Subject: Delivery drone for small parcels

Hello,

We run a postal service with many addresses at the end of bad roads. We want a yellow multicopter delivery drone that takes one parcel from a van to the door and sets it down with nobody there to receive it. We would buy 50 a year.

The parcel is our standard carton, 194 x 214 x 127 mm, up to 1.5 kg with its contents. With that load the drone must stay in the air for 21 minutes. Take-off mass must stay under 10 kg, so that one clerk can lift it. Our ground station is fixed: 900 MHz telemetry and 2.4 GHz control.

In the van it stands on a shelf bay 950 mm square and 700 mm high. It lands on pads 1.5 m square, and nothing that turns may reach over the edge. Other landings are on gravel or short grass, so the load must hang at least 40 mm clear of the ground. Pilots are not always gentle: a level touchdown at 1.5 m/s must do no damage.

It works outdoors, in light rain and at dusk, when people must be able to see where its corners are. The clerk changes the battery and loads the next parcel by hand, without tools. While he does so he must be able to make the rotors dead himself, whatever the electronics are doing. Arms will get broken, and our depot must be able to change one with ordinary hand tools and no soldering.

We are aiming at 7,000 euros each without the ground station. At 50 a year we don't want to pay for moulds or other tooling that such a number can't earn back.

Please tell us plainly where the design falls short.

Regards,
Head of rural delivery

# The design

**What the flight and the landing ask**

1. *Mass and thrust.* I budget 6.3 kg without the parcel, so 7.8 kg loaded. For control in wind I want about twice the weight in thrust: 43 N a rotor, 172 N in all, against 77 N.

2. *Touchdown.* At 1.5 m/s, 7.8 kg carries 8.8 J. If skids, struts and rubber give about 10 mm, each of two legs sees about 850 N. The 10 mm is an assumption for the drop test.

**Four large rotors inside a 950 mm bay**

3. *Four rotors, not six.* Six motors in the bay would sit on a circle of about 430 mm radius. With 50 mm between discs, the propellers shrink to 380 mm and the disc area to 0.68 m². Four 609 mm propellers give 1.17 m². The smaller area costs about 30% more hover power, which would empty the battery below before 21 minutes. The price is that a quadcopter comes down if one motor fails. It must therefore carry a parachute with its own trigger, which also stops the rotors so that they can't catch the lines, and fly clear of people below its opening height.

4. *The blades fold, the arms don't.* Opposite motors are 1,050 mm apart and neighbours 742 mm, which leaves 133 mm between discs. With the blades folded inward along the arms, the craft is about 835 mm square. Hinged arms would save more, but each hinge would have to hold 16 N m without play. Foam holders keep the blades still in the van and come off before flight.

5. *Drive.* Each rotor has a direct-drive 8108 outrunner, 210 rpm/V. At 2,700 rpm the four give 172 x (2,700/3,900)² = 82 N, enough to hover at 8.4 kg, for about 0.53 N m each, against 1.0 N m rated. Full thrust at 3,900 rpm takes about 1.1 N m, allowed for short bursts under the 1.4 N m peak. A 30 g blade with its mass about 130 mm out pulls 0.03 x 408² x 0.13 = 650 N. A hub below and a plate above put the 5 mm pivot bolt in double shear, at 17 MPa.

6. *Energy.* I allow 810 W in loaded hover. Over 0.35 h that is 284 Wh, 80% of a 22.2 V, 16 Ah pack (355 Wh). Full thrust draws about 126 A. A 150 A fuse in a housing on the pack's end carries that, and cuts off a short that could otherwise start a fire.

**Arms that a depot can change**

7. *Aluminium tube, 34 x 1 mm.* Carbon would be lighter and stiffer, but for the price's sake the model has drawn aluminium, which isn't stiff enough yet (see the weak spots). Thrust bends the root with 43 N x 0.372 m = 16 N m. Where the tube leaves its spigot the stress is 12,800 / 831 = 15 MPa, so stiffness governs, not strength.

8. *Root.* The tube is bonded and riveted to a turned spigot. Four M4 screws and a dowel hold this to a milled corner post. Motor and lamp leads have plugs behind the post that pass through its 18 mm bore, so an arm comes off with its leads. The arms rise 7 degrees. White caps at their ends are lit from inside for dusk.

**A body of plates and posts**

9. *Closed box.* A 1 mm floor and a 1.2 mm deck, 90.3 mm apart, are tied by four posts, two side panels and a tail frame. The deck is thicker because it props the legs apart. A moulded shell would need tooling; here only the canopy is curved, and it is printed.

10. *Air and rain.* Two 50 mm fans blow in through the canopy, and the air leaves by slots in the floor at the tail. A tray under the fans drains rain through the floor, behind the parcel box. The satellite receiver stands on a mast 200 mm above the deck, away from the motor currents its compass would feel.

**Legs beside the load**

11. *Two skids on the body.* Feet under the motors would put 425 N on each arm, ten times its thrust. The skids stand 438 mm apart, either side of the box.

12. *7075 tube.* A skid rests on its end caps, so 425 N acts 137 mm from the tee: 58,200 / 166 = 350 MPa in the 16 x 1 mm tube. 6061 yields at about 275 MPa, 7075 at about 500. The strut, 20 mm, reaches about 300 MPa at the end of its knuckle. Two spring pins 20 mm apart hold the knuckle; the worse one carries 5.3 kN, against 11.24 kN.

**Letting go of the parcel, and only then**

13. *Bolts, not a magnet.* An electromagnet drops its load when power fails. Here the carton rides in a sheet box hung on two flat bolts. A servo drives them through a 12 mm crank and 50 mm links. Locked, crank and links lie in line, so the box can't drive the servo back. A quarter turn draws the bolts 13.5 mm. Lifting a loaded box up their ramps needs about 0.15 N m, against 0.65 N m rated.

14. *Loading.* Four tapered guides centre the box as the clerk pushes it up. Two light sensors see its rim, one at each end, and only then do the bolts shut. A single sensor could miss a box that hangs by one end and may fall. The computer therefore bars the rotors from starting while only one sees the rim, and the clerk checks that both bolts show. The folded rims leave 195.2 x 215.2 mm for the carton. The window in the box's front is 120 mm wide, which leaves a 39 mm strip on each side. At 2 g sideways one strip may take 37 N. Even as flat sheet held at both ends it sees 37 x 120 / 12 / 2.36 = 157 MPa, and the sheet yields at about 190. A 185 mm window would leave 7 mm strips, at nearly 900 MPa by the same sum.

**The clerk's hands**

15. *Battery from the tail.* Loading from above would mean taking off the canopy with its aerials. Instead the pack slides out on a tray behind a door with two quarter-turn fasteners, and is plugged in by hand.

16. *Dead rotors.* A latching switch in the right panel feeds the speed controllers' isolated inputs. With it out, no pulse reaches them, whatever the computer does.

**Making 50 a year**

- Laser-cut sheet, bent where needed: floor, deck, panels, nose cheeks, tail frame, door, box, saddles, release bolts and links, hub plates. The bolts' ramps and some edges and holes are finished on the mill; there are no tools to pay for.
- Milled 6061: posts, motor mounts, hubs, leg cheeks, knuckles, tees. Pockets open to one side where possible.
- Turned: spigots, mast head. Sawn: tubes, mast, nut bars, the last then crowned on the mill.
- Sintered PA12: canopy, rain tray, rails, battery tray, release frame, mast base, tip plugs and caps.
- Foam is cut or routed; the power, supply and lamp boards are etched, and the first two varnished.
- Bought: motors, controllers, blades, battery, servo, fans, radios, computer, aerials, plugs and fasteners.

**Putting it together**

1. Screw rails, posts with their controllers, and leg roots to the floor.
2. Add tail frame, nose cheeks, power board, battery socket and side panels.
3. Build each arm on the bench, pass its plugs through the post and bolt it on.
4. Screw the release under the floor; the deck has holes for the driver later.
5. Fit the deck with tray, supply board, computer and radios. Slide the struts onto their knuckles and lock them with toggle screws.
6. Plug in the canopy's leads, which lie in long loops, and close it.
7. Test without blades, then fit propellers, holders, battery and door. Push the box up last.

**Check against the brief**

- 50 a year: met; no piece needs a mould.
- Yellow: met, on canopy, side panels and parcel box.
- 1.5 kg: the thrust is there, though at 10 kg it is 1.75 times the weight, not twice, so control in wind must be worked out for that mass, or stronger motors fitted; the box's front is to be tested under load.
- Carton: met only for one with flat sides and exact size; 0.6 mm a side at the rims, so one that bulges will jam. Measure a batch of your cartons; box and guides must then be widened, and the bolts lengthened, to suit.
- Parcel set down unattended: to be tested. From the standing craft the box drops 54 mm, and it stays behind with the parcel. Each delivery thus needs another box; whether you can leave them and fetch them back is a question to you.
- 21 minutes: missed with this pack, to be tested with a larger one; the flight takes 80% of this one by estimate at 7.8 kg, about 92% at 8.55 kg. Leads and parachute come on top, so the pack must grow, and its bay, which is full, with it; all these share the 1.45 kg left below 10 kg.
- Under 10 kg: to be tested. The budget says 7.8 kg, but adding up the pieces gives nearer 8.55 kg before leads, parachute and larger pack. At 10 kg, 21 minutes on 80% of a pack ask for about 515 Wh, or 0.85 kg more battery, which leaves 0.6 kg for leads, parachute, landing camera, thicker skid tubes and the taller bay; weigh the first craft.
- Shelf bay: met, about 835 mm square and 607 mm high. With 45% more battery the 65 mm pack, and the body round it, grow about 30 mm taller, which still fits.
- 1.5 m pad: missed; satellite positioning can be a metre or more out. With blades spread it is about 1.35 m square, so it must land square to the pad and within 75 mm of its middle; turned by 45 degrees it reaches over the edge. A camera and a marker on the pad must guide landings or break them off; test how closely.
- 40 mm clearance: met standing, with 54 mm; about 44 mm in a touchdown if the legs give 10 mm, which the drop test must show.
- Touchdown at 1.5 m/s: to be tested; at 8.55 kg the load on each leg grows by about a tenth, at 10 kg by over a quarter, which takes the skid tube to about 450 MPa. That is too near its yield to rest on an assumed 10 mm, so the tube needs a 1.5 mm wall, which brings it to about 330 MPa if the legs still give 10 mm.
- Light rain, visibility at dusk: to be tested.
- Battery and parcel without tools: met; door fasteners, plug and straps open by hand, and the box is pushed up.
- Rotors dead by hand: met, by the switch or the battery plug.
- Arm change: met; canopy and deck come off first, then it is screws, plugs and a rubber sleeve.
- Fixed radios: the bands match, 900 MHz and 2.4 GHz; that the protocols do isn't shown, so I need your ground station's make and type.
- 7,000 euros: not costed; parts and hours must be added up before release, parachute, camera and stiffer arms included. Flat sheet and printed nylon serve it.

Weak spots that stay open:

- The arms' first bending modes are estimated at 43 to 54 Hz, and hover turns at 45 Hz, or 49 Hz at 10 kg. Hover lies inside that band, so the arms must be made stiffer before release; carbon tubes are the remedy. Then balance the propellers and measure vibration.
- A landing on one skid loads side panel, tail frame and deck in ways I haven't proved. Drop the first craft that way. Look also at the strut's wall beside the toggle screw.

In the model that follows you won't yet find the parachute, larger pack with its taller bay, landing camera, stiffer arms, thicker skid tubes or wider parcel box. All of them hold up its release. Still to be worked out are how the parachute gets out past mast and aerial, the heights of the taller body, and where the camera can see the marker past the parcel box.

design.py (build123d, millimetres) builds the pieces and their assembly, and ends with product, the parts list, where each made piece names the folder of its shop programs. Its other words: bodies: what moves as one, the first standing still; joins: how the copies of a body hold; joints: a tree, each at 0 in the pose drawn; after: joints that move first; holds_by: the pair that keeps a setting, or hand, or load; loops: pins that close a linkage; followers: pushed along until they touch; cables: drawn only; order: each copy with the way it comes from, and how far; show: about six seconds of the product at work; comes_out: pulls right out; yearly: how many are made in a year; spec: the ratings, loads, sizes and flows of such a product; turn: leaves its place by turning; drives: what moves each axis; tools: tool points with their payload; balances: it walks, flies, swims or balances. Part 1 of 3:

FILE: design.py
"""Postal delivery quadcopter: nose toward +x, blades folded into their holders, parcel box hung under the floor."""
import functools
import math

from build123d import *


# ---------------------------------------------------------------- sizes
# Fuselage. u runs out along an arm's diagonal and v across it, toward the side panel.
SHEET = 1.0  # panels, cheeks, saddles and door
PLATE = 1.5  # tail frame
FLOOR_T, DECK_T = 1.0, 1.2
FLOOR_Z = 240
BAY_Z = FLOOR_Z + FLOOR_T
DECK_TOP = 332.5
DECK_Z = DECK_TOP - DECK_T
HALF_W = 123
CORNER_U = 162
NOSE_X = 182
DECK_FRONT = 135
ROOT2 = math.sqrt(2)
SIDE_X = CORNER_U * ROOT2 - HALF_W
INNER_Y = HALF_W - SHEET
ARMS = [(315, -1), (45, 1), (135, -1), (225, 1)]  # azimuth and hand of corners 1 to 4; hand -1 turns anticlockwise
WINDOW_R = 6
VENTS = (-120, 28, 3, 7, 11)  # the fans' air leaves under the drawer's handle: x, length, width, pitch, count
FLOOR_LEAD, FLOOR_LEAD_HOLE = (62, 84), 12  # one on each side, for the plugs of servo and box sensors
DECK_WINDOWS = [(70, 0, 44, 44), (60, 68, 36, 32), (-52, 90, 32, 20), (0, 89, 24, 18), (116, 0, 18, 30)]  # x, y, length, width

# Corner posts
POST_FAR = 38
POST_DEEP = 20
POST_BACK = CORNER_U - POST_DEEP
POST_WALL, POST_PAD, POST_RIB = 1.4, 10, 2  # thickness of the face, behind the arm and round the pocket
POST_NEAR, POST_R = 11, 4.2  # the pocket's edge and corners
POST_BOSS = (8, 6)  # width and height of the two screw bosses
POST_WING = 12  # height of the two lugs behind the side panel
POST_PAD_Z, POST_PAD_FAR = 293, 15  # edges of the pad behind the arm
POST_FEET = [(146, 19), (150, -33)]  # u, v of the floor and deck screws, one on each side of the arm
PANEL_SCREW_X = 94
PANEL_SCREW_Z = (249, 323)
TAIL_X = (CORNER_U + POST_FAR) / ROOT2
TAIL_HALF = (CORNER_U - POST_FAR) / ROOT2

# Speed controllers
ESC = (38, 28, 9)
ESC_V, ESC_Z = -14.5, 263.5
ESC_HOLE_V = 12.5
ESC_HOLE_Z = (253, 266)

# Side panels, nose cheeks, tail frame
LEG_SLOT = (13, 324.5, 21, 309, 263)  # neck width, top; body width, shoulder, bottom
SWITCH_AT = (61, 289)  # arming on the right
SWITCH_PITCH = 16
SWITCH_HOLE = 7
CHEEK_EDGE, CHEEK_R = [(-POST_FAR, DECK_TOP), (-60, 321), (-79, 304)], 25  # v, z of the seam between canopy and cheek
CHEEK_FEET = [(154, -50), (154, -76)]
CHEEK_LIP = (5, 2.2, 250)  # the canopy backs each cheek's free edge: width, thickness, lower end
FLANGE = 13
SEAM = 0.4
HATCH = (110, 317)  # width and top of the battery opening
TAIL_TAB_Y, TAIL_TAB_W, TAIL_TAB_L = 63, 16, 15
TAIL_SCREW_X = -132.5
LUG_Y, LUG_Z, LUG = 28, 324, 9  # canopy lugs behind the tail frame
NOSE_SCREW, NOSE_SLOT = (175, 25), 5.4  # slots take up the canopy's length

CANOPY_WALL = 1.3
DOUBLER, DOUBLER_R = 3.6, 55  # the roof's thickness round mast and aerial
RIM_Z = DECK_TOP + 1
CROWN = [(-150, 343), (-108, 351), (-64, 357), (0, 362), (55, 364), (100, 360.5), (125, 353), (150, 339), (175, 316), (190, 297)]  # x, z on the centre line
CROWN_R = 2500
CANOPY_CORNER, CANOPY_EDGE = 8, 5
LEDGE, LEDGE_Z = 8, DECK_TOP + 2
GASKET, GASKET_Y = (172, 5, 3), 118.5  # squeezed by a third
FAN_AT, FAN_TILT, FAN_SEAT = (-64, 33, 357), 6.3, 3.5
FAN_S, FAN_T, FAN_P, FAN_BORE, FAN_HUB = 50, 10, 40, 47.2, 25  # standard 50 mm fan
SUMP, SUMP_X, SUMP_WALL = (58, 124), -64.5, 1  # rain tray under the fans: length, width
SUMP_Z, SUMP_FALL = (321, 326, 336, 346), 1.5  # its bottom, duct, rim and the shield before the computer; the bottom falls to the drain by this angle
DRAIN_D = 7
DRAIN_AT = (-113, (DRAIN_D - SUMP[1]) / 2)  # behind the parcel box
AERIAL_X, AERIAL_Z = -122, 381
AERIAL = (37, 6, 226, 80)  # chord, thickness, height, foot
PEDESTAL = (34, 28)  # diameters at the foot and under the aerial
MAST_X, MAST_Z = 74, 364.5
MAST_FLANGE = (36, 3.5, 26)  # side, thickness, screw pitch
MAST_BASE = (20, 40, 22)  # diameter, height, depth of the socket
MAST_D, MAST_L = 6, 146
MAST_HEAD = (9, 13, 30, 2, 9)  # stem, height, disc, its thickness, depth of the socket
PUCK = (80, 19)  # diameter, height
MAST_FOOT_Z = MAST_Z + MAST_BASE[1] - MAST_BASE[2]
PUCK_Z = MAST_FOOT_Z + MAST_L - MAST_HEAD[4] + MAST_HEAD[1]
LEAD_AT, LEAD_HOLE = (MAST_X - 3, 27), 8  # the hole passes the in-line plug
INLINE = (7, 36, 415)  # the receiver's in-line plug: diameter, length, lower end

# Arms. s runs along the tube from the post's face, h square to it and upward.
ARM_Z = 310
DIHEDRAL = 7
TUBE_D, TUBE_WALL = 34, 1
TUBE_BORE = TUBE_D - 2 * TUBE_WALL
TUBE_S = (5, 390)
COLLAR_D = 36
TUBE_PLAY = 0.25  # on the diameter, in and round drawn tube
SPIGOT_D, SPIGOT_L = TUBE_BORE - TUBE_PLAY, 75  # bonded into the tube over its whole length
SPIGOT_BORE, SPIGOT_BASE, SPIGOT_WAY = 29, 11, 16  # the way passes the motor's plug
PILOT_D, PILOT_L, ROOT_PCD = 18, 2, 25
ROOT_SCREWS = [(ROOT_PCD / 2 * math.cos(math.radians(a)), ROOT_PCD / 2 * math.sin(math.radians(a))) for a in (60, 120, 240, 300)]  # v, h
DOWEL_D, DOWEL_L, DOWEL_OUT, DOWEL_H = 3, 8, 2.5, -12.5  # clocks the arm, shut in between two blind holes
SLEEVE_L, SLEEVE_BORE = POST_PAD - PILOT_L - 0.5, 10  # slit, and pushed into the post round the threaded leads
ARM_PLUG_S = -30  # both plugs lie behind the post, so that an arm comes off with its leads
PHASE_PLUG, PHASE_POLES = (26, 14.6), 3.6  # MT60 pair: length, circle over its corners; radius of its three poles
LAMP_PLUG, LAMP_PLUG_V, LAMP_PLUG_H = (20, 7, 6), 14, -2.6  # JST SM pair
SADDLE_L, SADDLE_WRAP = 37, 260
ROOT_RIVET_S, ROOT_RIVET_DIP = (13, 33), 12
MOTOR_S = 372
MOUNT_L, MOUNT_D, MOUNT_H, MOUNT_W, MOUNT_GAP = 32, 37.6, 24, 33, 29
MOUNT_SEAT, MOUNT_COUNTERBORE = 20, 7.5  # the motor screws' seats
MOTOR_PCD = 30
TIP_SCREW_S, TIP_HOLE = (350, 365, 377), 3.2  # the first holds the nut bar, the others clamp mount and tube onto it
NUT_BAR, NUT_BAR_S = (38, 8, 5), 364  # length, width, thickness at its crown; its middle
PLUG_S, PLUG_WALL, PLUG_PLAY, PLUG_WINDOW = 341, 1.3, 0.3, (34, 18)
CAP_S, CAP_L, CAP_D, CAP_WALL, CAP_R = MOTOR_S + MOUNT_L / 2, 27, 37, 1.3, 7
CAP_SCREW_V = 11.5
LAMP_S, LAMP_D, LAMP_LEAD = 405, 31, 9
LEAD_S = 398  # where the motor's leads leave the cap
BOARD_T = 1.6

# Motors and propellers
MOTOR_D, MOTOR_H = 87, 29
STATOR_D, SLOTS, POLES = 81, 36, 42
SHAFT_D, BEARING_D, BEARING_W, BEARING_Z = 8, 19, 6, (2.5, 14.5)  # 698 bearings
PROP_PCD, PROP_PILOT = 20, 10
HUB_D, HUB_BOSS, HUB_ARM, HUB_END = 29, 5, 3, 9
PIVOT_R, PIVOT_D = 27, 5
PIVOT_SHOULDER, PIVOT_L = 14, 21  # the bolt's shoulder stops short of the nut, which can then squeeze the washers
WASHER_T, EYE_T, EYE_R = 1, 7.6, 11  # the blade's root between its washers
HUB_H = HUB_BOSS + HUB_ARM + EYE_T + 2 * WASHER_T
HUB_PLATE = 2.5
FOLD = 3  # folded blades lean together by this angle
SPREAD = 90 + FOLD
SWING = (206, 214)  # until the blade's leading or trailing edge meets the hub
CONING = 2
BLADE_ROWS = [(3, 18, 7, 0, 0, 0), (15, 19, 6.4, 3, 0, 0), (33, 31, 5.5, 15, 0, 0), (56, 46, 4.8, 19, 0, 0), (86, 52, 4.2, 16, 0, 0), (126, 47, 3.6, 12, 0, 0),
              (170, 39, 3, 9.5, 0, 0), (214, 31, 2.4, 8, 0, 0), (246, 25, 2, 7, 0, 0), (264, 21, 1.8, 6, 0, 5)]  # station, chord, thickness, pitch, drop, droop
WINGLET_ROWS = [(272, 18, 1.7, 4, 2.5, 35), (276, 13, 1.5, 2, 8, 65), (277.5, 6, 1.2, 0, 15, 80)]
HOLDER_T, HOLDER_EDGE, HOLDER_BORE = 25, 4, TUBE_D - 1
HOLDER_S = (210, 220, 228, 228)
HOLDER_SIDE = (1, -1, -1, 1)  # the side to which each throat opens
HOLDER_OUTLINE = [(-26, -36, 22), (26, -36, 13), (26, -14.5, 6), (0, -14.5, 0), (0, 14.5, 0), (35, 14.5, 12), (53, 95, 19), (0, 101, 150), (-54, 95, 19)]  # v, h, radius
HOLDER_SLOT = (76, 25, 73, 11)  # width, height, centre, corner

# Legs. w runs up the strut from the skid's axis, n outward.
SKID_Y, SKID_Z, SPLAY = 219, 12, 18
SKID_D, SKID_L, STRUT_D, LEG_WALL = 16, 326, 20, 1
STRUT_W = (11, 298)
TEE_L, TEE_D, TEE_H, TEE_R = 38, 23, 34, 10
TEE_RIVET_W, TEE_RIVET_X = (17, 28), 13
FOOT, FOOT_RIB = (21, 20, 3, 15.2), (7, 13)  # skid caps: diameter, length, end wall, bore; the rib that they stand on
KNUCKLE_STUB, KNUCKLE_COLLAR, KNUCKLE_HEAD = 30, 10, 18  # lengths
STRUT_SEAT = 18.2  # the strut's top is reamed, so that it doesn't rock on the stub
KNUCKLE_STUB_D, KNUCKLE_BORE = STRUT_SEAT - 0.06, 7
KNUCKLE_W, KNUCKLE_RIB = 22, 12
KNUCKLE_N = (-33, -2, 8)  # back, shoulder, rib
KNUCKLE_PINS, KNUCKLE_PIN = (-7, -27), (4, 32)  # two spring pins take the leg's moment without play
KNUCKLE_BOLT = -17  # draws the cheeks onto the knuckle
TOGGLE_W = 286
LEG_CHEEK_T = 6
LEG_CHEEK_X = (KNUCKLE_W + LEG_CHEEK_T) / 2
LEG_CHEEK = [(INNER_Y, BAY_Z, 0), (INNER_Y, DECK_Z, 0), (98, DECK_Z, 0), (88, 302, 6), (107, 288, 10), (111, 254, 5), (70, 249, 2), (70, BAY_Z, 0)]  # y, z, radius; its foot carries the floor beside the battery
LEG_FOOT_Y, LEG_TOE_Y = 103, 75
LEG_SCREW_Z = (246, 263, 290, 319.5, 326)

# Parcel box and release
BOX = (200, 220, 184)  # hung square under the floor
BOX_TOP = 238
BOX_T, BOX_R, BOX_LAP = 0.6, 1.2, 13  # sheet, inner radius of its bends, bonded laps
HEM_T, HEM_L = 4 * BOX_T, 4  # the rim is folded inward: thickness over the fold, length of its leg
HEM_Z = BOX[2] - HEM_T / 2  # where the fold begins
BOX_TONGUE = (2 * BOX_LAP, BOX[1] - 2 * BOX_LAP - 1)  # the back's lower lap runs on over the seam of the bottom: width, length
BOX_RELIEF = 6  # laps and hems stop short of the corners
END_HEM = BOX[0] / 2 - BOX_T - BOX_RELIEF
SHELL_HEM = (28.5, BOX[1] / 2 - BOX_LAP - 1)  # from the notch to the lap
BOX_Z = BOX_TOP - BOX[2]
BOX_WINDOW = (120, 120, 7.5)  # width, height, sill; the strips beside it hold the carton
BOX_SLOT = (55, 12)  # for the bolts; the notches in the rim are as large
BOLT_Z = 232
PARCEL, CARD_T = (194, 214, 127), 3
CRANK_R, LINK_L, LINK_W, LINK_T, LINK_EYE = 12, 50, 10, 3, 4.1
BOLT_W, BOLT_T, BOLT_TIP, BOLT_TAPER = 52, 3, 119, 7  # 9 through the walls when locked, clear of the hems when open
BOLT_NOSE = 0.8  # thickness at the tip: a ramp over the taper's length lifts a box that is held low
BOLT_RAMP = math.degrees(math.atan((BOLT_T - BOLT_NOSE) / BOLT_TAPER))
SHOULDER = (4, 4, 4)  # link pins: diameter, length, length of the M3 thread
BOX_PLAY = 0.8  # between the hems and the guides in the box's four corners
GUIDE_X, GUIDE_Y = BOX[0] / 2 - HEM_T - BOX_PLAY, BOX[1] / 2 - HEM_T - BOX_PLAY
GUIDE_FROM, GUIDE_HALF, GUIDE_Z = 72, 33.5, 226  # the bolts' housings
CORNER_GUIDE, CORNER_LEAD = (10, 17, 11), (7, 14)  # length, width and depth of the straight part; how far its lead-in narrows, and over what depth
RELEASE_FLANGE, RELEASE_WEB = (9, 2.5), 2  # width and thickness; the webs stop a box that misses the guides
SENSOR, SENSOR_AT = (12, 8, 5), (55, 100.5, 237.3)  # sees the box's hem only once the bolts' noses pass under the slots' edges
PRINT_PLAY = 0.5  # where cut sheet slides in sintered nylon
CRADLE = (84, 32)
RELEASE_SCREW, DRIVER_HOLE = [(40, 87), (80, 98)], 7  # beside the bolts and the corner guides, each under a hole in the deck
SERVO = (40.4, 20, 10, 26.7, 10.1)  # standard-size servo: length, width, above and below the ears, output from the end
SERVO_EARS = (54.5, 2.5, 49.5, 10)  # length, thickness, hole pitches
HORN_TOP = 16.6
SERVO_Z = BOLT_Z - HORN_TOP

# Battery drawer
PACK, PACK_X = (190, 75, 65), 5
FUSE_BOX = (14, 50, 30)  # the fuse's housing on the pack's tail end: depth, width, height
TRAY_W, TRAY_T, TRAY_Z = 96, 2.5, 243.5
TRAY_END = (3, 76, 20)  # thickness, width and height of the walls at both ends of the pack
TRAY_X = [PACK_X + s * (PACK[0] / 2 + 1 + TRAY_END[0]) for s in (-1, 1)]
TRAY_LUG = (8, 5, 4.5)  # length, width, height; the tray runs in the rails on four of them
HANDLE, HANDLE_Z = (8, 10, 4), 256  # depth and height of its bar, thickness of its arms
PAD_T = 2
PACK_Z = TRAY_Z + TRAY_T + PAD_T
STRAP_W, STRAP_T, STRAP_X = 20, 1, (PACK_X - 50, PACK_X + 50)
DOOR = (160, 77, 243, 9)  # width, height, lower edge, cut corners
DOOR_PAD, DOOR_GAP = (24, 8, 3), 2  # squeezed by a third, it holds the tray against the rails' front stops
LATCH_AT, LATCH_HOLE = (68, 258), 9  # captive quarter-turn fasteners
LATCH_STUD, LATCH_PIN = 4.4, (1.6, 8.4)
RAIL_X, RAIL_Y, RAIL_H = (-122, TRAY_X[1] + 4), (44, 51.5), 10
CATCH_X = (-62, -50, -44)  # a tray that is let go half out tips, and its front lugs rise into this notch; held level, it comes right out
CATCH_NOSE = 1.5  # the notch's ramp ends blunt, at this thickness
RAIL_SCREW_X, RAIL_SCREW_Y = (-106, -72, -22, 22, 88), 52.5
RAIL_EYE_X, RAIL_EYE_Y, RAIL_EYE_Z = (-44, 36), 62, 248
SOCKET_AT = (-83, 47.5, 281.5)  # the battery is plugged in by hand, behind the door
MAIN_PLUG, MAIN_POLES, MAIN_LEAD = (13.5, 27), 13, 6.3  # AS150U: width, height; between its poles; 8 AWG silicone lead
PLUG_L, PLUG_NOSE, SOCKET_L = 30, 12, 23
SOCKET_EARS, SOCKET_SEAT = (35, 3), 6  # pitch of the screws, thickness; from the mouth to the bracket
LEAD_CLIP_X = (15, 92)

# Boards and avionics
POWER_AT, POWER_T = (143, 0, FLOOR_Z + 12), 2
POWER_BOARD = (50, 132, 18)  # length, width, cut corners
POWER_HOLES = [(-20, 61), (19, 42)]
OUTLETS, XT60_POLES = [(-8, 29), (-8, 47)], 7.2  # for the rear and the front controller
FEED_AT = (20, 0)
MAIN_PADS = (-17, 14, 4.6)  # the main leads' pads: x, pitch, hole
AUX_AT = (70, 0, DECK_Z + 6)
AUX_BOARD = (64, 60)
AUX_HOLES = [(-28, 26), (28, 26)]
AUX_PLUGS = {"feed": (26, 0, 90, 4), "computer": (-27, -10, 90, 7), "right fan": (-27, 5, 90, 2), "left lamps": (-13, 25, 0, 4), "right lamps": (-13, -25, 0, 4),
             "servo": (14, 25, 0, 3), "arming": (12, -25, 0, 3), "left fan": (-27, 14, 90, 2)}  # x, y, turn, ways; like plugs have like pins
XH_PLUGS = ("feed", "servo")  # JST XH; the others are JST PH
PH_H, XH_H = 8, 9.8
COMPUTER, COMPUTER_X, DAMPER_T = (54, 39, 16), -6, 4
PORTS = range(-20, 21, 8)  # along each side of the computer
RADIO, RECEIVER, RADIO_Y, TAPE_T = (54, 30, 12), (36, 22, 8), 60, 1

# Fasteners: clearance holes and coarse pitches
CLEAR = {2: 2.4, 2.2: 2.5, 2.5: 2.9, 2.9: 3.3, 3: 3.4, 4: 4.5}
PITCH = {2: 0.4, 2.5: 0.45, 3: 0.5, 4: 0.7, 5: 0.8}
CLINCH_HOLE = 4.2  # for M3 self-clinching nuts and standoffs
FRAME_THREAD, PANEL_THREAD = (3, 9), (2.5, 6)  # size and depth of the tapped holes in posts and leg cheeks
LEAD_IN = 0.3
EDGE_BREAK = 0.2  # on the cut edges of sheet that a hand or a lead meets
INSERT = (4, 4)  # hole and length of an M3 heat-set insert
RIVET_D, RIVET_HOLE = 2.4, 2.5  # blind rivets
PILOT_22, PILOT_29 = 1.7, 2.3  # holes for thread-forming screws

UP = (Align.CENTER, Align.CENTER, Align.MIN)
DOWN = (Align.CENTER, Align.CENTER, Align.MAX)
BOTH = (1, -1)
ZP, ZM, XP, XM = (0, 0, 1), (0, 0, -1), (1, 0, 0), (-1, 0, 0)


# ---------------------------------------------------------------- helpers
def sin(a):
    return math.sin(math.radians(a))


def cos(a):
    return math.cos(math.radians(a))


def facing(at, out):
    """A place whose z axis points out of the work."""
    return Plane(origin=at, z_dir=out).location


def mirrored(points):
    return [(x, s * y) for x, y in points for s in (BOTH if y else (1,))]


def square(pcd):
    return [(pcd / 2 * cos(a), pcd / 2 * sin(a)) for a in (45, 135, 225, 315)]


def corner_xy(azimuth, hand, u, v):
    return u * cos(azimuth) - hand * v * sin(azimuth), u * sin(azimuth) + hand * v * cos(azimuth)


def rounded(corners):
    """A face through corners (x, y, radius)."""
    with BuildSketch(mode=Mode.PRIVATE) as sketch:
        with BuildLine():
            Polyline(*[c[:2] for c in corners], close=True)
        make_face()
        for x, y, r in corners:
            if r:
                fillet(sketch.vertices().sort_by_distance((x, y, 0))[0], r)
    face = sketch.sketch.face()
    return face if face.normal_at().Z > 0 else -face


def angle_strip(a, b, t, r=None):
    """Section of sheet t thick, bent on a radius r or t: the heel at the origin, legs a along x and b along y."""
    sx, sy, r = math.copysign(t, a), math.copysign(t, b), r or t
    return rounded([(0, 0, r + t), (a, 0, 0), (a, sy, 0), (sx, sy, r), (sx, b, 0), (0, b, 0)])


def plan(inset=0.0, front=NOSE_X):
    """The fuselage's outline from above."""
    reach, side, tail = (CORNER_U - inset) * ROOT2, HALF_W - inset, TAIL_X - inset
    half = [(front - inset, reach - front + inset), (reach - side, side), (side - reach, side), (-tail, reach - tail)]
    return half + [(x, -y) for x, y in half[::-1]]


def windows(rows):
    for x, y, length, width in rows:
        with Locations(*mirrored([(x, y)])):
            RectangleRounded(length, width, WINDOW_R, mode=Mode.SUBTRACT)


def holes_2d(points, d):
    with Locations(*points):
        Circle(d / 2, mode=Mode.SUBTRACT)


def drilled(rows):
    """Holes (at, out, d, depth, tapped). A tapped hole's core runs three pitches deeper than its thread."""
    for at, out, d, depth, tapped in rows:
        with Locations(facing(at, out) * Pos(0, 0, 1)):
            Cylinder(d / 2, depth + 1, align=DOWN, mode=Mode.SUBTRACT)
            if tapped:
                Cylinder((d - PITCH[d]) / 2, depth + 1 + 3 * PITCH[d], align=DOWN, mode=Mode.SUBTRACT)


def lead_in(d, *mouths):
    """Chamfers the mouths (at, out) of bores."""
    with Locations(*[facing(at, out) for at, out in mouths]):
        Cone(d / 2, d / 2 + LEAD_IN, LEAD_IN, align=DOWN, mode=Mode.SUBTRACT)


def turned(profile, plane=Plane.XZ, axis=Axis.Z):
    """Revolves corners (x, y, radius) drawn on a plane through the axis."""
    revolve(plane * rounded([(*p, 0)[:3] for p in profile]), axis=axis)


# ---------------------------------------------------------------- places
CORNERS = [Rot(0, 0, azimuth) for azimuth, _ in ARMS]
ARM_AT = [corner * Pos(CORNER_U, 0, ARM_Z) * Rot(0, -DIHEDRAL, 0) for corner in CORNERS]
MOTOR_AT = [arm * Pos(MOTOR_S, 0, MOUNT_H) for arm in ARM_AT]
HUB_AT = [motor * Pos(0, 0, MOTOR_H) for motor in MOTOR_AT]
PIVOT_AT = [hub * Pos(0, s * PIVOT_R, 0) * Rot(0, 0, 180 + s * FOLD) for hub in HUB_AT for s in BOTH]
SIDES = [Rot(0, 0, 180), Rot(0, 0, 0)]  # right, left
LEG = Pos(0, SKID_Y, SKID_Z) * Rot(SPLAY, 0, 0)
LEG_AT = [side * LEG for side in SIDES]
FANS = [Pos(FAN_AT[0], s * FAN_AT[1], FAN_AT[2]) * Rot(0, -FAN_TILT, 0) for s in (-1, 1)]
FAN_SCREWS = [(FAN_P / 2, -FAN_P / 2), (-FAN_P / 2, FAN_P / 2)]
SERVO_AT = Pos(0, 0, SERVO_Z)
SERVO_HOLES = mirrored([(SERVO[4] - SERVO[0] / 2 + s * SERVO_EARS[2] / 2, SERVO_EARS[3] / 2) for s in BOTH])
FRAME_SCREWS = ([corner_xy(*arm, *foot) for arm in ARMS for foot in POST_FEET] + mirrored([(LEG_CHEEK_X, LEG_FOOT_Y), (-LEG_CHEEK_X, LEG_FOOT_Y)]))
FLOOR_SCREWS = FRAME_SCREWS + mirrored([(LEG_CHEEK_X, LEG_TOE_Y), (-LEG_CHEEK_X, LEG_TOE_Y)])
SUMP_SCREWS = mirrored([(SUMP_X, SUMP[1] / 2 + 4)])
LATCHES = [(s * LATCH_AT[0], LATCH_AT[1]) for s in BOTH]
SOCKET_SCREWS = [Pos(SOCKET_AT) * Pos(SOCKET_SEAT, 0, s * SOCKET_EARS[0] / 2) * Rot(0, -90, 0) for s in BOTH]
TAIL_SCREWS = mirrored([(TAIL_SCREW_X, TAIL_TAB_Y)])
CHEEK_SCREWS = [corner_xy(*arm, *foot) for arm in ARMS[:2] for foot in CHEEK_FEET]
RAIL_SCREWS = mirrored([(x, RAIL_SCREW_Y) for x in RAIL_SCREW_X])
RELEASE_SCREWS = mirrored([(s * x, y) for x, y in RELEASE_SCREW for s in BOTH])
POWER_POSTS = [(POWER_AT[0] + x, y) for x, y in mirrored(POWER_HOLES)]
AUX_POSTS = [(AUX_AT[0] + x, y) for x, y in mirrored(AUX_HOLES)]
MAST_SCREWS = square(MAST_FLANGE[2] * ROOT2)
PANEL_SCREWS = [(s * x, z) for x, heights in ((PANEL_SCREW_X, PANEL_SCREW_Z), (LEG_CHEEK_X, LEG_SCREW_Z)) for s in BOTH for z in heights]
ESC_SCREWS = [(ESC_V + ESC_HOLE_V, ESC_HOLE_Z[0]), (ESC_V - ESC_HOLE_V, ESC_HOLE_Z[1])]
ROOT_WAYS = [Vector(0, s * cos(ROOT_RIVET_DIP), -sin(ROOT_RIVET_DIP)) for s in BOTH]
TIP_WAYS = [Vector(0, s, 0) for s in BOTH]
KNUCKLE_BOLT_W = STRUT_W[1] + KNUCKLE_COLLAR + KNUCKLE_HEAD / 2
KNUCKLE_PIN_YZ = [tuple((LEG * Pos(0, n, KNUCKLE_BOLT_W)).position)[1:] for n in KNUCKLE_PINS]
KNUCKLE_BOLT_YZ = tuple((LEG * Pos(0, KNUCKLE_BOLT, KNUCKLE_BOLT_W)).position)[1:]


def radial_holes(stations, ways, radius, d, depth, tapped=False):
    return [(Vector(s, 0, 0) + way * radius, way, d, depth, tapped) for way in ways for s in stations]


# ---------------------------------------------------------------- fuselage
def make_floor():
    x, length, width, pitch, count = VENTS
    with BuildPart() as floor:
        with BuildSketch():
            add(rounded([(*p, 2) for p in plan()]))
            with Locations((x, 0)), GridLocations(0, pitch, 1, count):
                SlotOverall(length, width, mode=Mode.SUBTRACT)
            holes_2d(FLOOR_SCREWS + TAIL_SCREWS + CHEEK_SCREWS + RAIL_SCREWS + RELEASE_SCREWS, CLEAR[3])
            with Locations(*mirrored([NOSE_SCREW])):
                SlotOverall(NOSE_SLOT, CLEAR[3], mode=Mode.SUBTRACT)
            holes_2d(POWER_POSTS, CLINCH_HOLE)
            holes_2d(mirrored([FLOOR_LEAD]), FLOOR_LEAD_HOLE)
            holes_2d([DRAIN_AT], DRAIN_D + PRINT_PLAY)
        extrude(amount=FLOOR_T)
    return floor.part


def make_deck():
    with BuildPart() as deck:
        with BuildSketch():
            add(rounded([(*p, 2) for p in plan(front=DECK_FRONT)]))
            with Locations((0, HALF_W), (0, -HALF_W)):
                Rectangle(2 * NOSE_X, 2 * SHEET + 0.6, mode=Mode.SUBTRACT)  # the side panels stand outside it
            with Locations(*mirrored([(-TAIL_X, LUG_Y)])):
                RectangleRounded(2 * LUG + 6, LUG + 3, 2, mode=Mode.SUBTRACT)  # for the canopy's lugs
            windows(DECK_WINDOWS + [(SUMP_X, 0, SUMP[0] + 1, SUMP[1] + 1)])
            holes_2d(FRAME_SCREWS + TAIL_SCREWS, CLEAR[3])
            holes_2d(SUMP_SCREWS, CLEAR[2.2])
            holes_2d(AUX_POSTS, CLINCH_HOLE)
            holes_2d(RELEASE_SCREWS, DRIVER_HOLE)
        extrude(amount=DECK_T)
    return deck.part


def post_holes(hand):
    """Tapped holes in the post's ends and in its slanted side."""
    ends = [((u, hand * v, z), (0, 0, out), *FRAME_THREAD, True) for u, v in POST_FEET for z, out in ((BAY_Z, -1), (DECK_Z, 1))]
    side = ((PANEL_SCREW_X + INNER_Y) / ROOT2, hand * (INNER_Y - PANEL_SCREW_X) / ROOT2)
    return ends + [((*side, z), (1 / ROOT2, hand / ROOT2, 0), *PANEL_THREAD, True) for z in PANEL_SCREW_Z]


def post_pocket(thin):
    """The hollow between ribs and bosses, in v and z; its deep part leaves the pad behind the arm."""
    far, (wide, high) = POST_RIB - POST_FAR, POST_BOSS
    boss, z0, z1 = far + wide, BAY_Z + POST_RIB, DECK_Z - POST_RIB
    foot, head = BAY_Z + high + 2, DECK_Z - high - 2
    lower = [(far, head, POST_R), (far, foot, POST_R), (boss, foot, 1.5), (boss, z0, POST_R), (POST_NEAR - 3 * thin, z0, POST_R)]
    if thin:
        return rounded(lower + [(POST_NEAR - 3, POST_PAD_Z, POST_R), (-POST_PAD_FAR, POST_PAD_Z, POST_R), (-POST_PAD_FAR, head, POST_R)])
    return rounded(lower + [(POST_NEAR, z1, POST_R), (boss, z1, POST_R), (boss, head, 1.5)])


def corner_post(hand):
    slant = INNER_Y * ROOT2
    back = Plane.YZ.offset(POST_BACK)
    with BuildPart() as post:
        with BuildSketch(Plane.XY.offset(BAY_Z)):
            add(rounded([(POST_BACK, -POST_FAR, 0), (CORNER_U, -POST_FAR, 0), (CORNER_U, slant - CORNER_U, 0), (POST_BACK + 1.5, slant - POST_BACK - 1.5, 0), (POST_BACK, slant - POST_BACK - 1.5, 0)]))
        extrude(amount=DECK_Z - BAY_Z)
        with BuildSketch(back):  # the slanted side stays only as two lugs
            with Locations((POST_NEAR + POST_RIB + POST_DEEP, (BAY_Z + DECK_Z) / 2)):
                RectangleRounded(2 * POST_DEEP, DECK_Z - BAY_Z - 2 * POST_WING, POST_R)
        extrude(amount=POST_DEEP, mode=Mode.SUBTRACT)
        for thin, left in ((False, POST_PAD), (True, POST_WALL)):
            with BuildSketch(back):
                add(post_pocket(thin))
            extrude(amount=POST_DEEP - left, mode=Mode.SUBTRACT)
        with BuildSketch(back):
            with Locations((0, ARM_Z)):
                Circle(PILOT_D / 2)
                with Locations(*ROOT_SCREWS):
                    Circle(CLEAR[4] / 2)
            with Locations(*ESC_SCREWS):
                Circle(CLEAR[2.5] / 2)
        extrude(amount=POST_DEEP, mode=Mode.SUBTRACT)
        drilled([((CORNER_U, 0, ARM_Z + DOWEL_H), XP, DOWEL_D + 0.1, DOWEL_OUT + 0.5, False)])
        lead_in(PILOT_D, ((CORNER_U, 0, ARM_Z), XP))
        lead_in(DOWEL_D + 0.1, ((CORNER_U, 0, ARM_Z + DOWEL_H), XP))
        drilled(post_holes(1))
        if hand < 0:
            mirror(about=Plane.XZ, mode=Mode.REPLACE)
    return post.part


def make_post_left():
    return corner_post(1)


def make_post_right():
    return corner_post(-1)


def make_side_panel():
    neck, top, wide, shoulder, bottom = LEG_SLOT
    slot = [(neck / 2, top, 1), (neck / 2, shoulder + 3, 1), (wide / 2, shoulder, 1), (wide / 2, bottom, 4)]
    with BuildPart() as panel:
        with BuildSketch():
            with Locations((0, (BAY_Z + DECK_TOP) / 2)):
                RectangleRounded(2 * SIDE_X - 0.4, DECK_TOP - BAY_Z - 0.2, 1)
            add(rounded(slot + [(-x, z, r) for x, z, r in slot[::-1]]), mode=Mode.SUBTRACT)
            holes_2d(PANEL_SCREWS, CLEAR[2.5])
            holes_2d([SWITCH_AT], SWITCH_HOLE)
            holes_2d([(SWITCH_AT[0] + s * SWITCH_PITCH / 2, SWITCH_AT[1]) for s in BOTH], CLEAR[2.5])
        extrude(amount=SHEET)
    return panel.part


def cheek_outline(gap, low):
    """The grey face between post and nose, in v and z; the canopy is cut to the same curve."""
    (v0, z0), (v1, z1), (v2, z2) = CHEEK_EDGE
    with BuildSketch(mode=Mode.PRIVATE) as sketch:
        with BuildLine():
            upper = ThreePointArc((v0 - SEAM, z0 + gap), (v1 - gap / 2, z1 + gap), (v2 - gap, z2 + gap))
            lower = JernArc(upper @ 1, upper % 1, CHEEK_R, 270 - math.degrees(math.atan2((upper % 1).Y, (upper % 1).X)) % 360)
            Polyline(lower @ 1, ((lower @ 1).X, low), (v0 - SEAM, low), upper @ 0)
        make_face()
    return sketch.sketch.face()


def nose_cheek(hand):
    outline = cheek_outline(0, BAY_Z + 2 * SHEET)
    v0, v1 = outline.bounding_box().min.X, outline.bounding_box().max.X
    with BuildPart() as cheek:
        extrude(Plane.YZ.offset(CORNER_U) * outline, amount=SHEET, dir=(-1, 0, 0))
        extrude(Plane.XZ.shift_origin((CORNER_U, 0, BAY_Z)).offset(-v1) * angle_strip(-FLANGE, 3 * SHEET, SHEET), amount=v1 - v0, dir=(0, -1, 0))
        drilled([((u, v, BAY_Z + SHEET), (0, 0, 1), CLINCH_HOLE, SHEET, False) for u, v in CHEEK_FEET])
        if hand < 0:
            mirror(about=Plane.XZ, mode=Mode.REPLACE)
    return cheek.part


def make_nose_cheek_left():
    return nose_cheek(1)


def make_nose_cheek_right():
    return nose_cheek(-1)


def make_tail_frame():
    edge, low, high = TAIL_HALF - PLATE - SEAM, BAY_Z + 2 * PLATE, DECK_Z - 2 * PLATE
    with BuildPart() as frame:
        with BuildSketch(Plane.YZ.offset(-TAIL_X)):
            half = [(HATCH[0] / 2, HATCH[1], 4), (HATCH[0] / 2, low, 0), (edge, low, 0), (edge, high, 0)]
            add(rounded(half + [(-y, z, r) for y, z, r in half[::-1]]))
            holes_2d([(s * LUG_Y, LUG_Z) for s in BOTH], CLEAR[3])
            with Locations(*LATCHES):  # keyholes for the door's fasteners
                Circle(LATCH_STUD / 2 + 0.2, mode=Mode.SUBTRACT)
                SlotOverall(LATCH_PIN[1] + 1.2, LATCH_PIN[0] + 0.6, mode=Mode.SUBTRACT)
        extrude(amount=PLATE)
        for x, y in TAIL_SCREWS:
            for z, way in ((BAY_Z, 1), (DECK_Z, -1)):
                extrude(Plane.XZ.shift_origin((-TAIL_X, 0, z)).offset(-y) * angle_strip(TAIL_TAB_L, way * 3 * PLATE, PLATE), amount=TAIL_TAB_W / 2, both=True)
                drilled([((x, y, z), (0, 0, -way), CLINCH_HOLE, PLATE, False)])
    return frame.part


@functools.cache
def canopy_body(inset):
    """The fuselage's outline under the crown, with rounded edges, inset by a wall."""
    line = Edge.make_spline([Vector(x, z) for x, z in CROWN])
    points = [line @ (k / 16) + (line % (k / 16)).cross(Vector(0, 0, inset)) for k in range(17)]
    with BuildPart(mode=Mode.PRIVATE) as body:
        for y in (-HALF_W - 10, 0, HALF_W + 10):
            with BuildSketch(Plane.XZ.shift_origin((0, 0, -y * y / (2 * CROWN_R))).offset(y)):
                with BuildLine():
                    top = Spline(*points)
                    Polyline(top @ 1, ((top @ 1).X, FLOOR_Z - 30), ((top @ 0).X, FLOOR_Z - 30), top @ 0)
                make_face()
        loft()
        with BuildSketch(Plane.XY.offset(BAY_Z - inset)):
            add(rounded([(*p, CANOPY_CORNER - inset) for p in plan(inset)]))
        extrude(amount=2 * HALF_W, mode=Mode.INTERSECT)
        fillet(body.faces().sort_by(Axis.Z)[-1].edges(), CANOPY_EDGE - inset)
    return body.part


def make_canopy():
    mast, aerial = Pos(MAST_X, 0, MAST_Z), Pos(AERIAL_X, 0, AERIAL_Z)
    wide, thick, low = CHEEK_LIP
    with BuildPart() as doublers:
        with Locations(mast, aerial):
            Cylinder(DOUBLER_R, 2 * (AERIAL_Z - RIM_Z))
        add(canopy_body(DOUBLER), mode=Mode.SUBTRACT)
        with Locations(*[(PLATE - TAIL_X + LUG / 2, s * LUG_Y, LUG_Z) for s in BOTH]):
            Box(LUG, LUG, 3 * LUG, align=UP)  # the lugs run up into the roof
    with BuildSketch() as lip:
        add(cheek_outline(wide - 2, low))
        add(cheek_outline(-wide, FLOOR_Z), mode=Mode.SUBTRACT)
        with Locations((-POST_FAR - wide - 1, 0)):
            Rectangle(POST_FAR, AERIAL_Z, align=Align.MIN, mode=Mode.SUBTRACT)
    with BuildPart() as canopy:
        add(canopy_body(0))
        add(canopy_body(CANOPY_WALL) - doublers.part, mode=Mode.SUBTRACT)
        with Locations((0, 0, RIM_Z)):  # rim; only the nose reaches lower
            Box(2 * TAIL_X + 1, 3 * HALF_W, RIM_Z, align=DOWN, mode=Mode.SUBTRACT)
        window = Plane.YZ.offset(CORNER_U - CANOPY_EDGE) * cheek_outline(SEAM * 2, FLOOR_Z)
        backing = Plane.YZ.offset(CORNER_U - SHEET - 0.3 - thick) * lip.face()
        for azimuth, hand in ARMS[:2]:
            for face, depth, mode in ((window, 2 * CANOPY_EDGE, Mode.SUBTRACT), (backing, thick, Mode.ADD)):
                extrude(Rot(0, 0, azimuth) * (face if hand > 0 else face.mirror(Plane.XZ)), amount=depth, dir=(cos(azimuth), sin(azimuth), 0), mode=mode)
        with Locations(*[(0, s * (HALF_W - LEDGE / 2 - 0.5), LEDGE_Z) for s in BOTH]):
            Box(GASKET[0], LEDGE, CANOPY_WALL, align=UP)  # ledges on the gaskets
        for y in (LUG_Y, -LUG_Y):  # lugs behind the tail frame
            with Locations((PLATE - TAIL_X + LUG / 2, y, LUG_Z - LUG / 2)):
                Box(LUG, LUG, 2 * LUG, align=UP)
            with Locations(facing((PLATE - TAIL_X, y, LUG_Z), (-1, 0, 0))):
                Hole(INSERT[0] / 2, INSERT[1] + 2.5)
        for x, y in mirrored([NOSE_SCREW]):  # feet on the floor
            with Locations((x, y, BAY_Z)):
                Cylinder(LUG / 2, LUG, align=UP)
                Box(NOSE_X - x - 1, LUG, LUG, align=(Align.MIN, Align.CENTER, Align.MIN))
                Cylinder(INSERT[0] / 2, INSERT[1] + 3.5, align=UP, mode=Mode.SUBTRACT)
        for fan in FANS:
            with Locations(fan * Pos(0, 0, -1)):
                Box(FAN_S, FAN_S, FAN_SEAT - 1, align=DOWN)
            with Locations(fan * Pos(0, 0, -FAN_SEAT)):
                Box(FAN_S + 1, FAN_S + 1, FAN_T, align=DOWN, mode=Mode.SUBTRACT)
            with Locations(fan):
                Cylinder(FAN_BORE / 2, 4 * FAN_SEAT, mode=Mode.SUBTRACT)
            with Locations(*[fan * Pos(x, y, -0.8) for x, y in FAN_SCREWS]):
                CounterSinkHole(CLEAR[3] / 2, 3.36, 2 * FAN_SEAT, 90)
        with Locations(mast):
            Box(MAST_FLANGE[0], MAST_FLANGE[0], 3.5, align=DOWN)
            with Locations(*MAST_SCREWS):
                Cylinder(3, 8, align=DOWN)
                Hole(PILOT_22 / 2, 7)
        with Locations((*LEAD_AT, MAST_Z - 0.5)):  # flat for the grommet
            Cylinder(LEAD_HOLE / 2 + 3, 2.6, align=DOWN)
            Cylinder(LEAD_HOLE / 2, 8, mode=Mode.SUBTRACT)
        with Locations(facing((*LEAD_AT, MAST_Z - 2), (0, 0, -1))):
            Cylinder(LEAD_HOLE / 2 + 2, DOUBLER, align=UP, mode=Mode.SUBTRACT)
        rise = AERIAL_Z - CROWN[0][1]
        with Locations(aerial):  # pedestal
            Cone(PEDESTAL[0] / 2, PEDESTAL[1] / 2, rise, align=DOWN)
            with Locations((0, 0, -3)):
                Cone(PEDESTAL[0] / 2 - CANOPY_WALL, PEDESTAL[1] / 2 - CANOPY_WALL, rise, align=DOWN, mode=Mode.SUBTRACT)
            Hole(5.15, 4)
    return canopy.part


def sump_body(inset):
    """The rain tray and its duct to the down-pipe, over the sloping bottom, inset by a wall."""
    (length, width), (low, duct, rim, _) = SUMP, SUMP_Z
    with BuildPart(mode=Mode.PRIVATE) as body:
        with BuildSketch(Plane.XY.offset(rim)):
            with Locations((SUMP_X, 0)):
                RectangleRounded(length - 2 * inset, width - 2 * inset, WINDOW_R - inset)
        extrude(amount=2 * (low - rim))
        with BuildSketch(Plane.XY.offset(duct - inset)):
            SlotCenterPoint(((DRAIN_AT[0] + SUMP_X) / 2, DRAIN_AT[1]), DRAIN_AT, DRAIN_D - 2 * inset)
        extrude(amount=low - rim)
        split(bisect_by=Plane(Pos(0, width / 2, low + inset) * Rot(SUMP_FALL, 0, 0)))
    return body.part


def make_rain_tray():
    (length, width), (low, _, rim, shield) = SUMP, SUMP_Z
    with BuildPart() as tray:
        add(sump_body(0))
        with Locations((*DRAIN_AT, low)):  # down-pipe, steadied by its hole in the floor
            Cylinder(DRAIN_D / 2, low - FLOOR_Z + 2, align=DOWN)
            chamfer(tray.edges().group_by(Axis.Z)[0], 1.5 * LEAD_IN)
            Cylinder(DRAIN_D / 2 - SUMP_WALL, low, align=DOWN, mode=Mode.SUBTRACT)
        with Locations(*[(x, y, DECK_Z) for x, y in SUMP_SCREWS]):  # ears under the deck
            Box(6, 9, 7, align=DOWN)
            Hole(PILOT_22 / 2, 7)
        add(sump_body(SUMP_WALL), mode=Mode.SUBTRACT)
        with Locations((SUMP_X + (length - SUMP_WALL) / 2, 0, rim)):
            Box(SUMP_WALL, width - 2 * WINDOW_R, shield - rim, align=UP)
    return tray.part


def make_gasket():
    with BuildPart() as gasket:
        with BuildSketch():
            RectangleRounded(*GASKET[:2], 1)
        extrude(amount=GASKET[2])
    return gasket.part


def make_mast_base():
    d, high, socket = MAST_BASE
    with BuildPart() as base:
        with BuildSketch():
            RectangleRounded(MAST_FLANGE[0], MAST_FLANGE[0], 4)
            holes_2d(MAST_SCREWS, CLEAR[2.2] + 0.1)
        extrude(amount=MAST_FLANGE[1])
        turned([(0, 0), (d / 2, 0), (d / 2, high - 9, 10), (d / 2 - 4, high, 1.5), (0, high)])
        with Locations((0, 0, high)):
            CounterSinkHole(MAST_D / 2 + 0.15, MAST_D / 2 + 0.6, socket, 90)
        Cylinder(d / 2 - 3, high - socket - 3, align=UP, mode=Mode.SUBTRACT)
    return base.part


def tube(d, wall):
    with BuildSketch(mode=Mode.PRIVATE) as ring:
        Circle(d / 2)
        Circle(d / 2 - wall, mode=Mode.SUBTRACT)
    return ring.sketch.face()


def make_mast():
    with BuildPart() as mast:
        Cylinder(MAST_D / 2, MAST_L, align=UP)
    return mast.part


def make_mast_head():
    stem, high, disc, t, socket = MAST_HEAD
    with BuildPart() as head:
        turned([(0, 0), (stem / 2 - 0.3, 0), (stem / 2, 0.3), (stem / 2, high - t, 1), (disc / 2, high - t), (disc / 2, high), (0, high)])
        Cylinder(MAST_D / 2 + 0.05, socket, align=UP, mode=Mode.SUBTRACT)
        lead_in(MAST_D + 0.1, ((0, 0, 0), ZM))
    return head.part


# ---------------------------------------------------------------- arms
SPIGOT_FACE = Rot(0, DIHEDRAL, 0) * facing((0, 0, 0), (-1, 0, 0))  # upright once the arm is raised
SPIGOT_SIDE_HOLES = radial_holes(ROOT_RIVET_S, ROOT_WAYS, SPIGOT_D / 2, RIVET_HOLE, 3)
SPIGOT_OUT = (-cos(DIHEDRAL), 0, sin(DIHEDRAL))
SPIGOT_THREAD = (4, 7.2)
SPIGOT_END_HOLES = ([((Rot(0, DIHEDRAL, 0) * Pos(0, v, h)).position, SPIGOT_OUT, *SPIGOT_THREAD, True) for v, h in ROOT_SCREWS]
                    + [((Rot(0, DIHEDRAL, 0) * Pos(0, 0, DOWEL_H)).position, SPIGOT_OUT, DOWEL_D, DOWEL_L - DOWEL_OUT, False)])
SPIGOT_PROFILE = [(-5, SPIGOT_WAY / 2), (-5, COLLAR_D / 2), (TUBE_S[0], COLLAR_D / 2), (TUBE_S[0], SPIGOT_D / 2), (SPIGOT_L - 1, SPIGOT_D / 2), (SPIGOT_L, SPIGOT_D / 2 - 0.6),
                  (SPIGOT_L, SPIGOT_BORE / 2), (SPIGOT_BASE, SPIGOT_BORE / 2), (SPIGOT_BASE, SPIGOT_WAY / 2)]


def make_arm_spigot():
    with BuildPart() as spigot:
        turned(SPIGOT_PROFILE, Plane.XY, Axis.X)
        with BuildSketch(Plane(SPIGOT_FACE)):
            Circle(COLLAR_D)
            Circle(PILOT_D / 2 - 0.025, mode=Mode.SUBTRACT)
        extrude(amount=10, mode=Mode.SUBTRACT)
        with Locations(SPIGOT_FACE * Pos(0, 0, PILOT_L)):
            Cylinder(COLLAR_D, 10, align=UP, mode=Mode.SUBTRACT)
        chamfer(spigot.faces().sort_by(Axis((0, 0, 0), SPIGOT_OUT))[-1].outer_wire().edges(), LEAD_IN)
        drilled(SPIGOT_END_HOLES + SPIGOT_SIDE_HOLES)
    return spigot.part


TUBE_HOLES = radial_holes(ROOT_RIVET_S, ROOT_WAYS, TUBE_D / 2, RIVET_HOLE, 2) + radial_holes(TIP_SCREW_S, TIP_WAYS, TUBE_D / 2, TIP_HOLE, 2)


def make_arm_tube():
    with BuildPart() as arm:
        extrude(Plane.YZ.offset(TUBE_S[0]) * tube(TUBE_D, TUBE_WALL), amount=TUBE_S[1] - TUBE_S[0])
        drilled(TUBE_HOLES)
    return arm.part


SADDLE_HOLES = radial_holes(ROOT_RIVET_S, ROOT_WAYS, TUBE_D / 2 + SHEET, RIVET_HOLE, 2)


def make_root_saddle():
    with BuildPart() as saddle:
        with BuildSketch(Plane.XZ) as strip:
            with Locations((TUBE_S[0], TUBE_D / 2)):
                Rectangle(SADDLE_L, SHEET, align=Align.MIN)
        revolve(strip.sketch.face().rotate(Axis.X, -SADDLE_WRAP / 2), Axis.X, SADDLE_WRAP)
        drilled(SADDLE_HOLES)
    return saddle.part


MOUNT_HOLES = radial_holes([s - MOTOR_S for s in TIP_SCREW_S[1:]], TIP_WAYS, MOUNT_D / 2, TIP_HOLE, 3)
TIP_SCREWS = radial_holes(TIP_SCREW_S[:1], TIP_WAYS, TUBE_D / 2, 3, 0)
NUT_BAR_HOLES = radial_holes(TIP_SCREW_S, TIP_WAYS[:1], TUBE_BORE / 2, 3, NUT_BAR[2] + 1.5, True)


def make_motor_mount():
    with BuildPart() as mount:
        with BuildSketch(Plane.YZ):
            Circle(MOUNT_D / 2)
            add(rounded([(-MOUNT_D / 2, 0, 0), (MOUNT_D / 2, 0, 0), (MOUNT_W / 2, MOUNT_H, 1), (-MOUNT_W / 2, MOUNT_H, 1)]))
            Circle((TUBE_D + TUBE_PLAY) / 2, mode=Mode.SUBTRACT)
            with Locations((0, -math.sqrt((TUBE_D / 2) ** 2 - (MOUNT_GAP / 2) ** 2))):
                Rectangle(2 * MOUNT_D, MOUNT_D, align=(Align.CENTER, Align.MAX), mode=Mode.SUBTRACT)  # open below, where the key reaches the motor screws
        extrude(amount=MOUNT_L / 2, both=True)
        with Locations(*[(x, y, MOUNT_SEAT) for x, y in square(MOTOR_PCD)]):
            Cylinder(MOUNT_COUNTERBORE / 2, MOUNT_SEAT, align=DOWN, mode=Mode.SUBTRACT)
            Cylinder(CLEAR[4] / 2, MOUNT_H, align=UP, mode=Mode.SUBTRACT)
        lead_in(TUBE_D + TUBE_PLAY, ((MOUNT_L / 2, 0, 0), XP), ((-MOUNT_L / 2, 0, 0), XM))
        drilled(MOUNT_HOLES)
    return mount.part


def make_nut_bar():
    """Lies against the tube's bore, behind the mount's screws."""
    length, wide, thick = NUT_BAR
    with BuildPart() as bar:
        with BuildSketch(Plane.YZ.offset(NUT_BAR_S)):
            with Locations((TUBE_BORE / 2 - thick / 2, 0)):
                Rectangle(thick, wide)
            Circle(TUBE_BORE / 2, mode=Mode.INTERSECT)
        extrude(amount=length / 2, both=True)
        drilled(NUT_BAR_HOLES)
    return bar.part

def make_tip_plug():
    r, (length, wide, thick) = (TUBE_BORE - PLUG_PLAY) / 2, NUT_BAR
    back = TUBE_BORE / 2 - thick - PRINT_PLAY / 2
    with BuildPart() as plug:
        turned([(PLUG_S, r - PLUG_WALL), (PLUG_S, r - 0.5), (PLUG_S + 1, r), (TUBE_S[1], r), (TUBE_S[1], r - PLUG_WALL)], Plane.XY, Axis.X)
        with Locations((NUT_BAR_S, 0, 0)):
            Box(*PLUG_WINDOW, TUBE_D, mode=Mode.SUBTRACT)
        with BuildSketch(Plane.YZ.offset(PLUG_S + 1)):  # two troughs carry the nut bars into the tube
            Circle(r - 0.1)
            Rectangle(TUBE_D, wide + PRINT_PLAY + 2 * PLUG_WALL, mode=Mode.INTERSECT)
            Rectangle(2 * (back - PLUG_WALL), TUBE_D, mode=Mode.SUBTRACT)
        extrude(amount=length + 6)
        with BuildSketch(Plane.YZ.offset(LAMP_S)):  # and run on as the lamp board's posts
            with Locations((CAP_SCREW_V + 0.3, 0), (-CAP_SCREW_V - 0.3, 0)):
                RectangleRounded(7, 6, 0.5)
        extrude(amount=NUT_BAR_S + length / 2 + 1 - LAMP_S)
        with Locations(*[(NUT_BAR_S, s * (back + thick), 0) for s in BOTH]):
            Box(length + PRINT_PLAY, 2 * thick, wide + PRINT_PLAY, mode=Mode.SUBTRACT)
        drilled(radial_holes(TIP_SCREW_S, TIP_WAYS, back, 4, 2))
        drilled([((LAMP_S, s * CAP_SCREW_V, 0), (1, 0, 0), PILOT_22, 9, False) for s in BOTH])
    return plug.part


def make_tip_cap():
    end, r = CAP_S + CAP_L, CAP_D / 2
    with BuildPart() as cap:
        turned([(CAP_S, r), (end, r, CAP_R), (end, 0), (end - CAP_WALL, 0), (end - CAP_WALL, r - CAP_WALL, CAP_R - CAP_WALL), (CAP_S, r - CAP_WALL)], Plane.XY, Axis.X)
        for s in BOTH:
            with Locations(facing((LAMP_S + BOARD_T, s * CAP_SCREW_V, 0), (1, 0, 0))):
                Cylinder(3.4, end - LAMP_S - BOARD_T - 1.2, align=UP)
            with Locations(facing((end, s * CAP_SCREW_V, 0), (1, 0, 0))):
                CounterBoreHole(CLEAR[2.2] / 2, 2.3, 2, CAP_L / 2)
        with BuildSketch(Plane.XY.offset(r / 2)):
            with Locations((CAP_S, 0)):
                RectangleRounded(2 * (LEAD_S - CAP_S) + 5, 11, 2)  # open to the rim, so that the cap comes off past the motor's leads
        extrude(amount=r, mode=Mode.SUBTRACT)
    return cap.part


def make_lamp_board():
    with BuildPart() as board:
        with BuildSketch():
            Circle(LAMP_D / 2)
            holes_2d([(s * CAP_SCREW_V, 0) for s in BOTH], CLEAR[2.2])
        extrude(amount=BOARD_T)
    return board.part


# ---------------------------------------------------------------- propellers
def hub_outline():
    with BuildSketch(mode=Mode.PRIVATE) as sketch:
        lean = math.degrees(math.asin((HUB_D / 2 - HUB_END) / PIVOT_R))
        Circle(HUB_D / 2)
        with Locations((0, PIVOT_R), (0, -PIVOT_R)):
            Circle(HUB_END)
        for s in BOTH:
            half = [(HUB_D / 2 * cos(lean), s * HUB_D / 2 * sin(lean)), (HUB_END * cos(lean), s * (PIVOT_R + HUB_END * sin(lean)))]
            add(rounded([(x, y, 0) for x, y in half + [(-x, y) for x, y in half[::-1]]]))
    return sketch.sketch.face()


def hub_holes(height):
    with Locations((0, 0, height)):
        Hole(PROP_PILOT / 2, height)
        with Locations(*square(PROP_PCD)):
            Hole(CLEAR[3] / 2, height)
        with Locations((0, PIVOT_R), (0, -PIVOT_R)):
            Hole(PIVOT_D / 2, height)


def make_hub():
    with BuildPart() as hub:
        extrude(Plane.XY.offset(HUB_BOSS) * hub_outline(), amount=HUB_ARM, dir=(0, 0, 1))
        Cylinder(HUB_D / 2 - 0.5, HUB_H, align=UP)
        hub_holes(HUB_H)
        lead_in(PROP_PILOT, ((0, 0, 0), ZM))
        lead_in(PIVOT_D, *[((0, s * PIVOT_R, HUB_BOSS + HUB_ARM), ZP) for s in BOTH])
    return hub.part


def make_hub_plate():
    with BuildPart() as plate:
        extrude(hub_outline(), amount=HUB_PLATE, dir=(0, 0, 1))
        hub_holes(HUB_PLATE)
        lead_in(PIVOT_D, *[((0, s * PIVOT_R, HUB_PLATE), ZP) for s in BOTH])
    return plate.part


def make_blade_holder():
    wide, high, centre, corner = HOLDER_SLOT
    with BuildPart() as holder:
        with BuildSketch() as outline:
            add(rounded(HOLDER_OUTLINE))
            Circle(HOLDER_BORE / 2, mode=Mode.SUBTRACT)
            fillet(outline.vertices().sort_by_distance((0, 0, 0)).filter_by(lambda p: abs(math.hypot(p.X, p.Y) - HOLDER_BORE / 2) < 0.01 and abs(p.Y) > 1), HOLDER_EDGE + 1)
            with Locations((0, centre)):
                RectangleRounded(wide, high, corner, mode=Mode.SUBTRACT)
        extrude(amount=HOLDER_T / 2, both=True)
        fillet(holder.edges().group_by(Axis.Z)[0] + holder.edges().group_by(Axis.Z)[-1], HOLDER_EDGE)
    return holder.part


# ---------------------------------------------------------------- legs
LEG_CHEEK_HOLES = ([((0, INNER_Y, z), (0, 1, 0), *PANEL_THREAD, True) for z in LEG_SCREW_Z]
                   + [((0, LEG_FOOT_Y, z), (0, 0, out), *FRAME_THREAD, True) for z, out in ((BAY_Z, -1), (DECK_Z, 1))] + [((0, LEG_TOE_Y, BAY_Z), ZM, 3, 10, True)])


def make_leg_cheek():
    with BuildPart() as cheek:
        with BuildSketch(Plane.YZ):
            add(rounded(LEG_CHEEK))
            holes_2d(KNUCKLE_PIN_YZ, KNUCKLE_PIN[0])
            holes_2d([KNUCKLE_BOLT_YZ], CLEAR[4])
        extrude(amount=LEG_CHEEK_T / 2, both=True)
        drilled(LEG_CHEEK_HOLES)
    return cheek.part


KNUCKLE_HOLES = ([((KNUCKLE_W / 2, n, KNUCKLE_BOLT_W - STRUT_W[1]), XP, d, KNUCKLE_W + 1, False) for n, d in ((KNUCKLE_BOLT, CLEAR[4]), *[(n, KNUCKLE_PIN[0]) for n in KNUCKLE_PINS])]
                 + [((0, KNUCKLE_STUB_D / 2, TOGGLE_W - STRUT_W[1]), (0, 1, 0), 5, 8.3, True)])


def make_leg_knuckle():
    back, shoulder, rib = KNUCKLE_N
    half = [(KNUCKLE_W / 2, back, 2), (KNUCKLE_W / 2, shoulder, 1), (KNUCKLE_RIB / 2, shoulder, 3.2), (KNUCKLE_RIB / 2, rib, 3)]
    with BuildPart() as knuckle:
        Cylinder(KNUCKLE_STUB_D / 2, KNUCKLE_STUB, align=DOWN)
        chamfer(knuckle.edges().group_by(Axis.Z)[0], 0.6)
        Cylinder(STRUT_D / 2, KNUCKLE_COLLAR, align=UP)
        with BuildSketch(Plane.XY.offset(KNUCKLE_COLLAR)):
            add(rounded(half + [(-x, n, r) for x, n, r in half[::-1]]))
        extrude(amount=KNUCKLE_HEAD)
        Cylinder(KNUCKLE_BORE / 2, KNUCKLE_STUB, align=DOWN, mode=Mode.SUBTRACT)
        drilled(KNUCKLE_HOLES)
    return knuckle.part


def strut_rivets(radius):
    return [((0, radius, w), (0, 1, 0), RIVET_HOLE, 3, False) for w in TEE_RIVET_W]


def skid_rivets(radius):
    return [((s * TEE_RIVET_X, radius, 0), (0, 1, 0), RIVET_HOLE, 4, False) for s in BOTH]


STRUT_HOLES = strut_rivets(STRUT_D / 2) + [((0, STRUT_D / 2, TOGGLE_W), (0, 1, 0), 5.2, 2, False)]
STRUT_REAM = ((0, 0, STRUT_W[1]), ZP, STRUT_SEAT, KNUCKLE_STUB + 2, False)
TEE_HOLES = strut_rivets(TEE_D / 2) + skid_rivets(TEE_R)


def make_strut():
    with BuildPart() as strut:
        extrude(Plane.XY.offset(STRUT_W[0]) * tube(STRUT_D, LEG_WALL), amount=STRUT_W[1] - STRUT_W[0])
        drilled([STRUT_REAM] + STRUT_HOLES)
    return strut.part


def make_skid():
    with BuildPart() as skid:
        extrude(Plane.YZ * tube(SKID_D, LEG_WALL), amount=SKID_L / 2, both=True)
        drilled(skid_rivets(SKID_D / 2))
    return skid.part
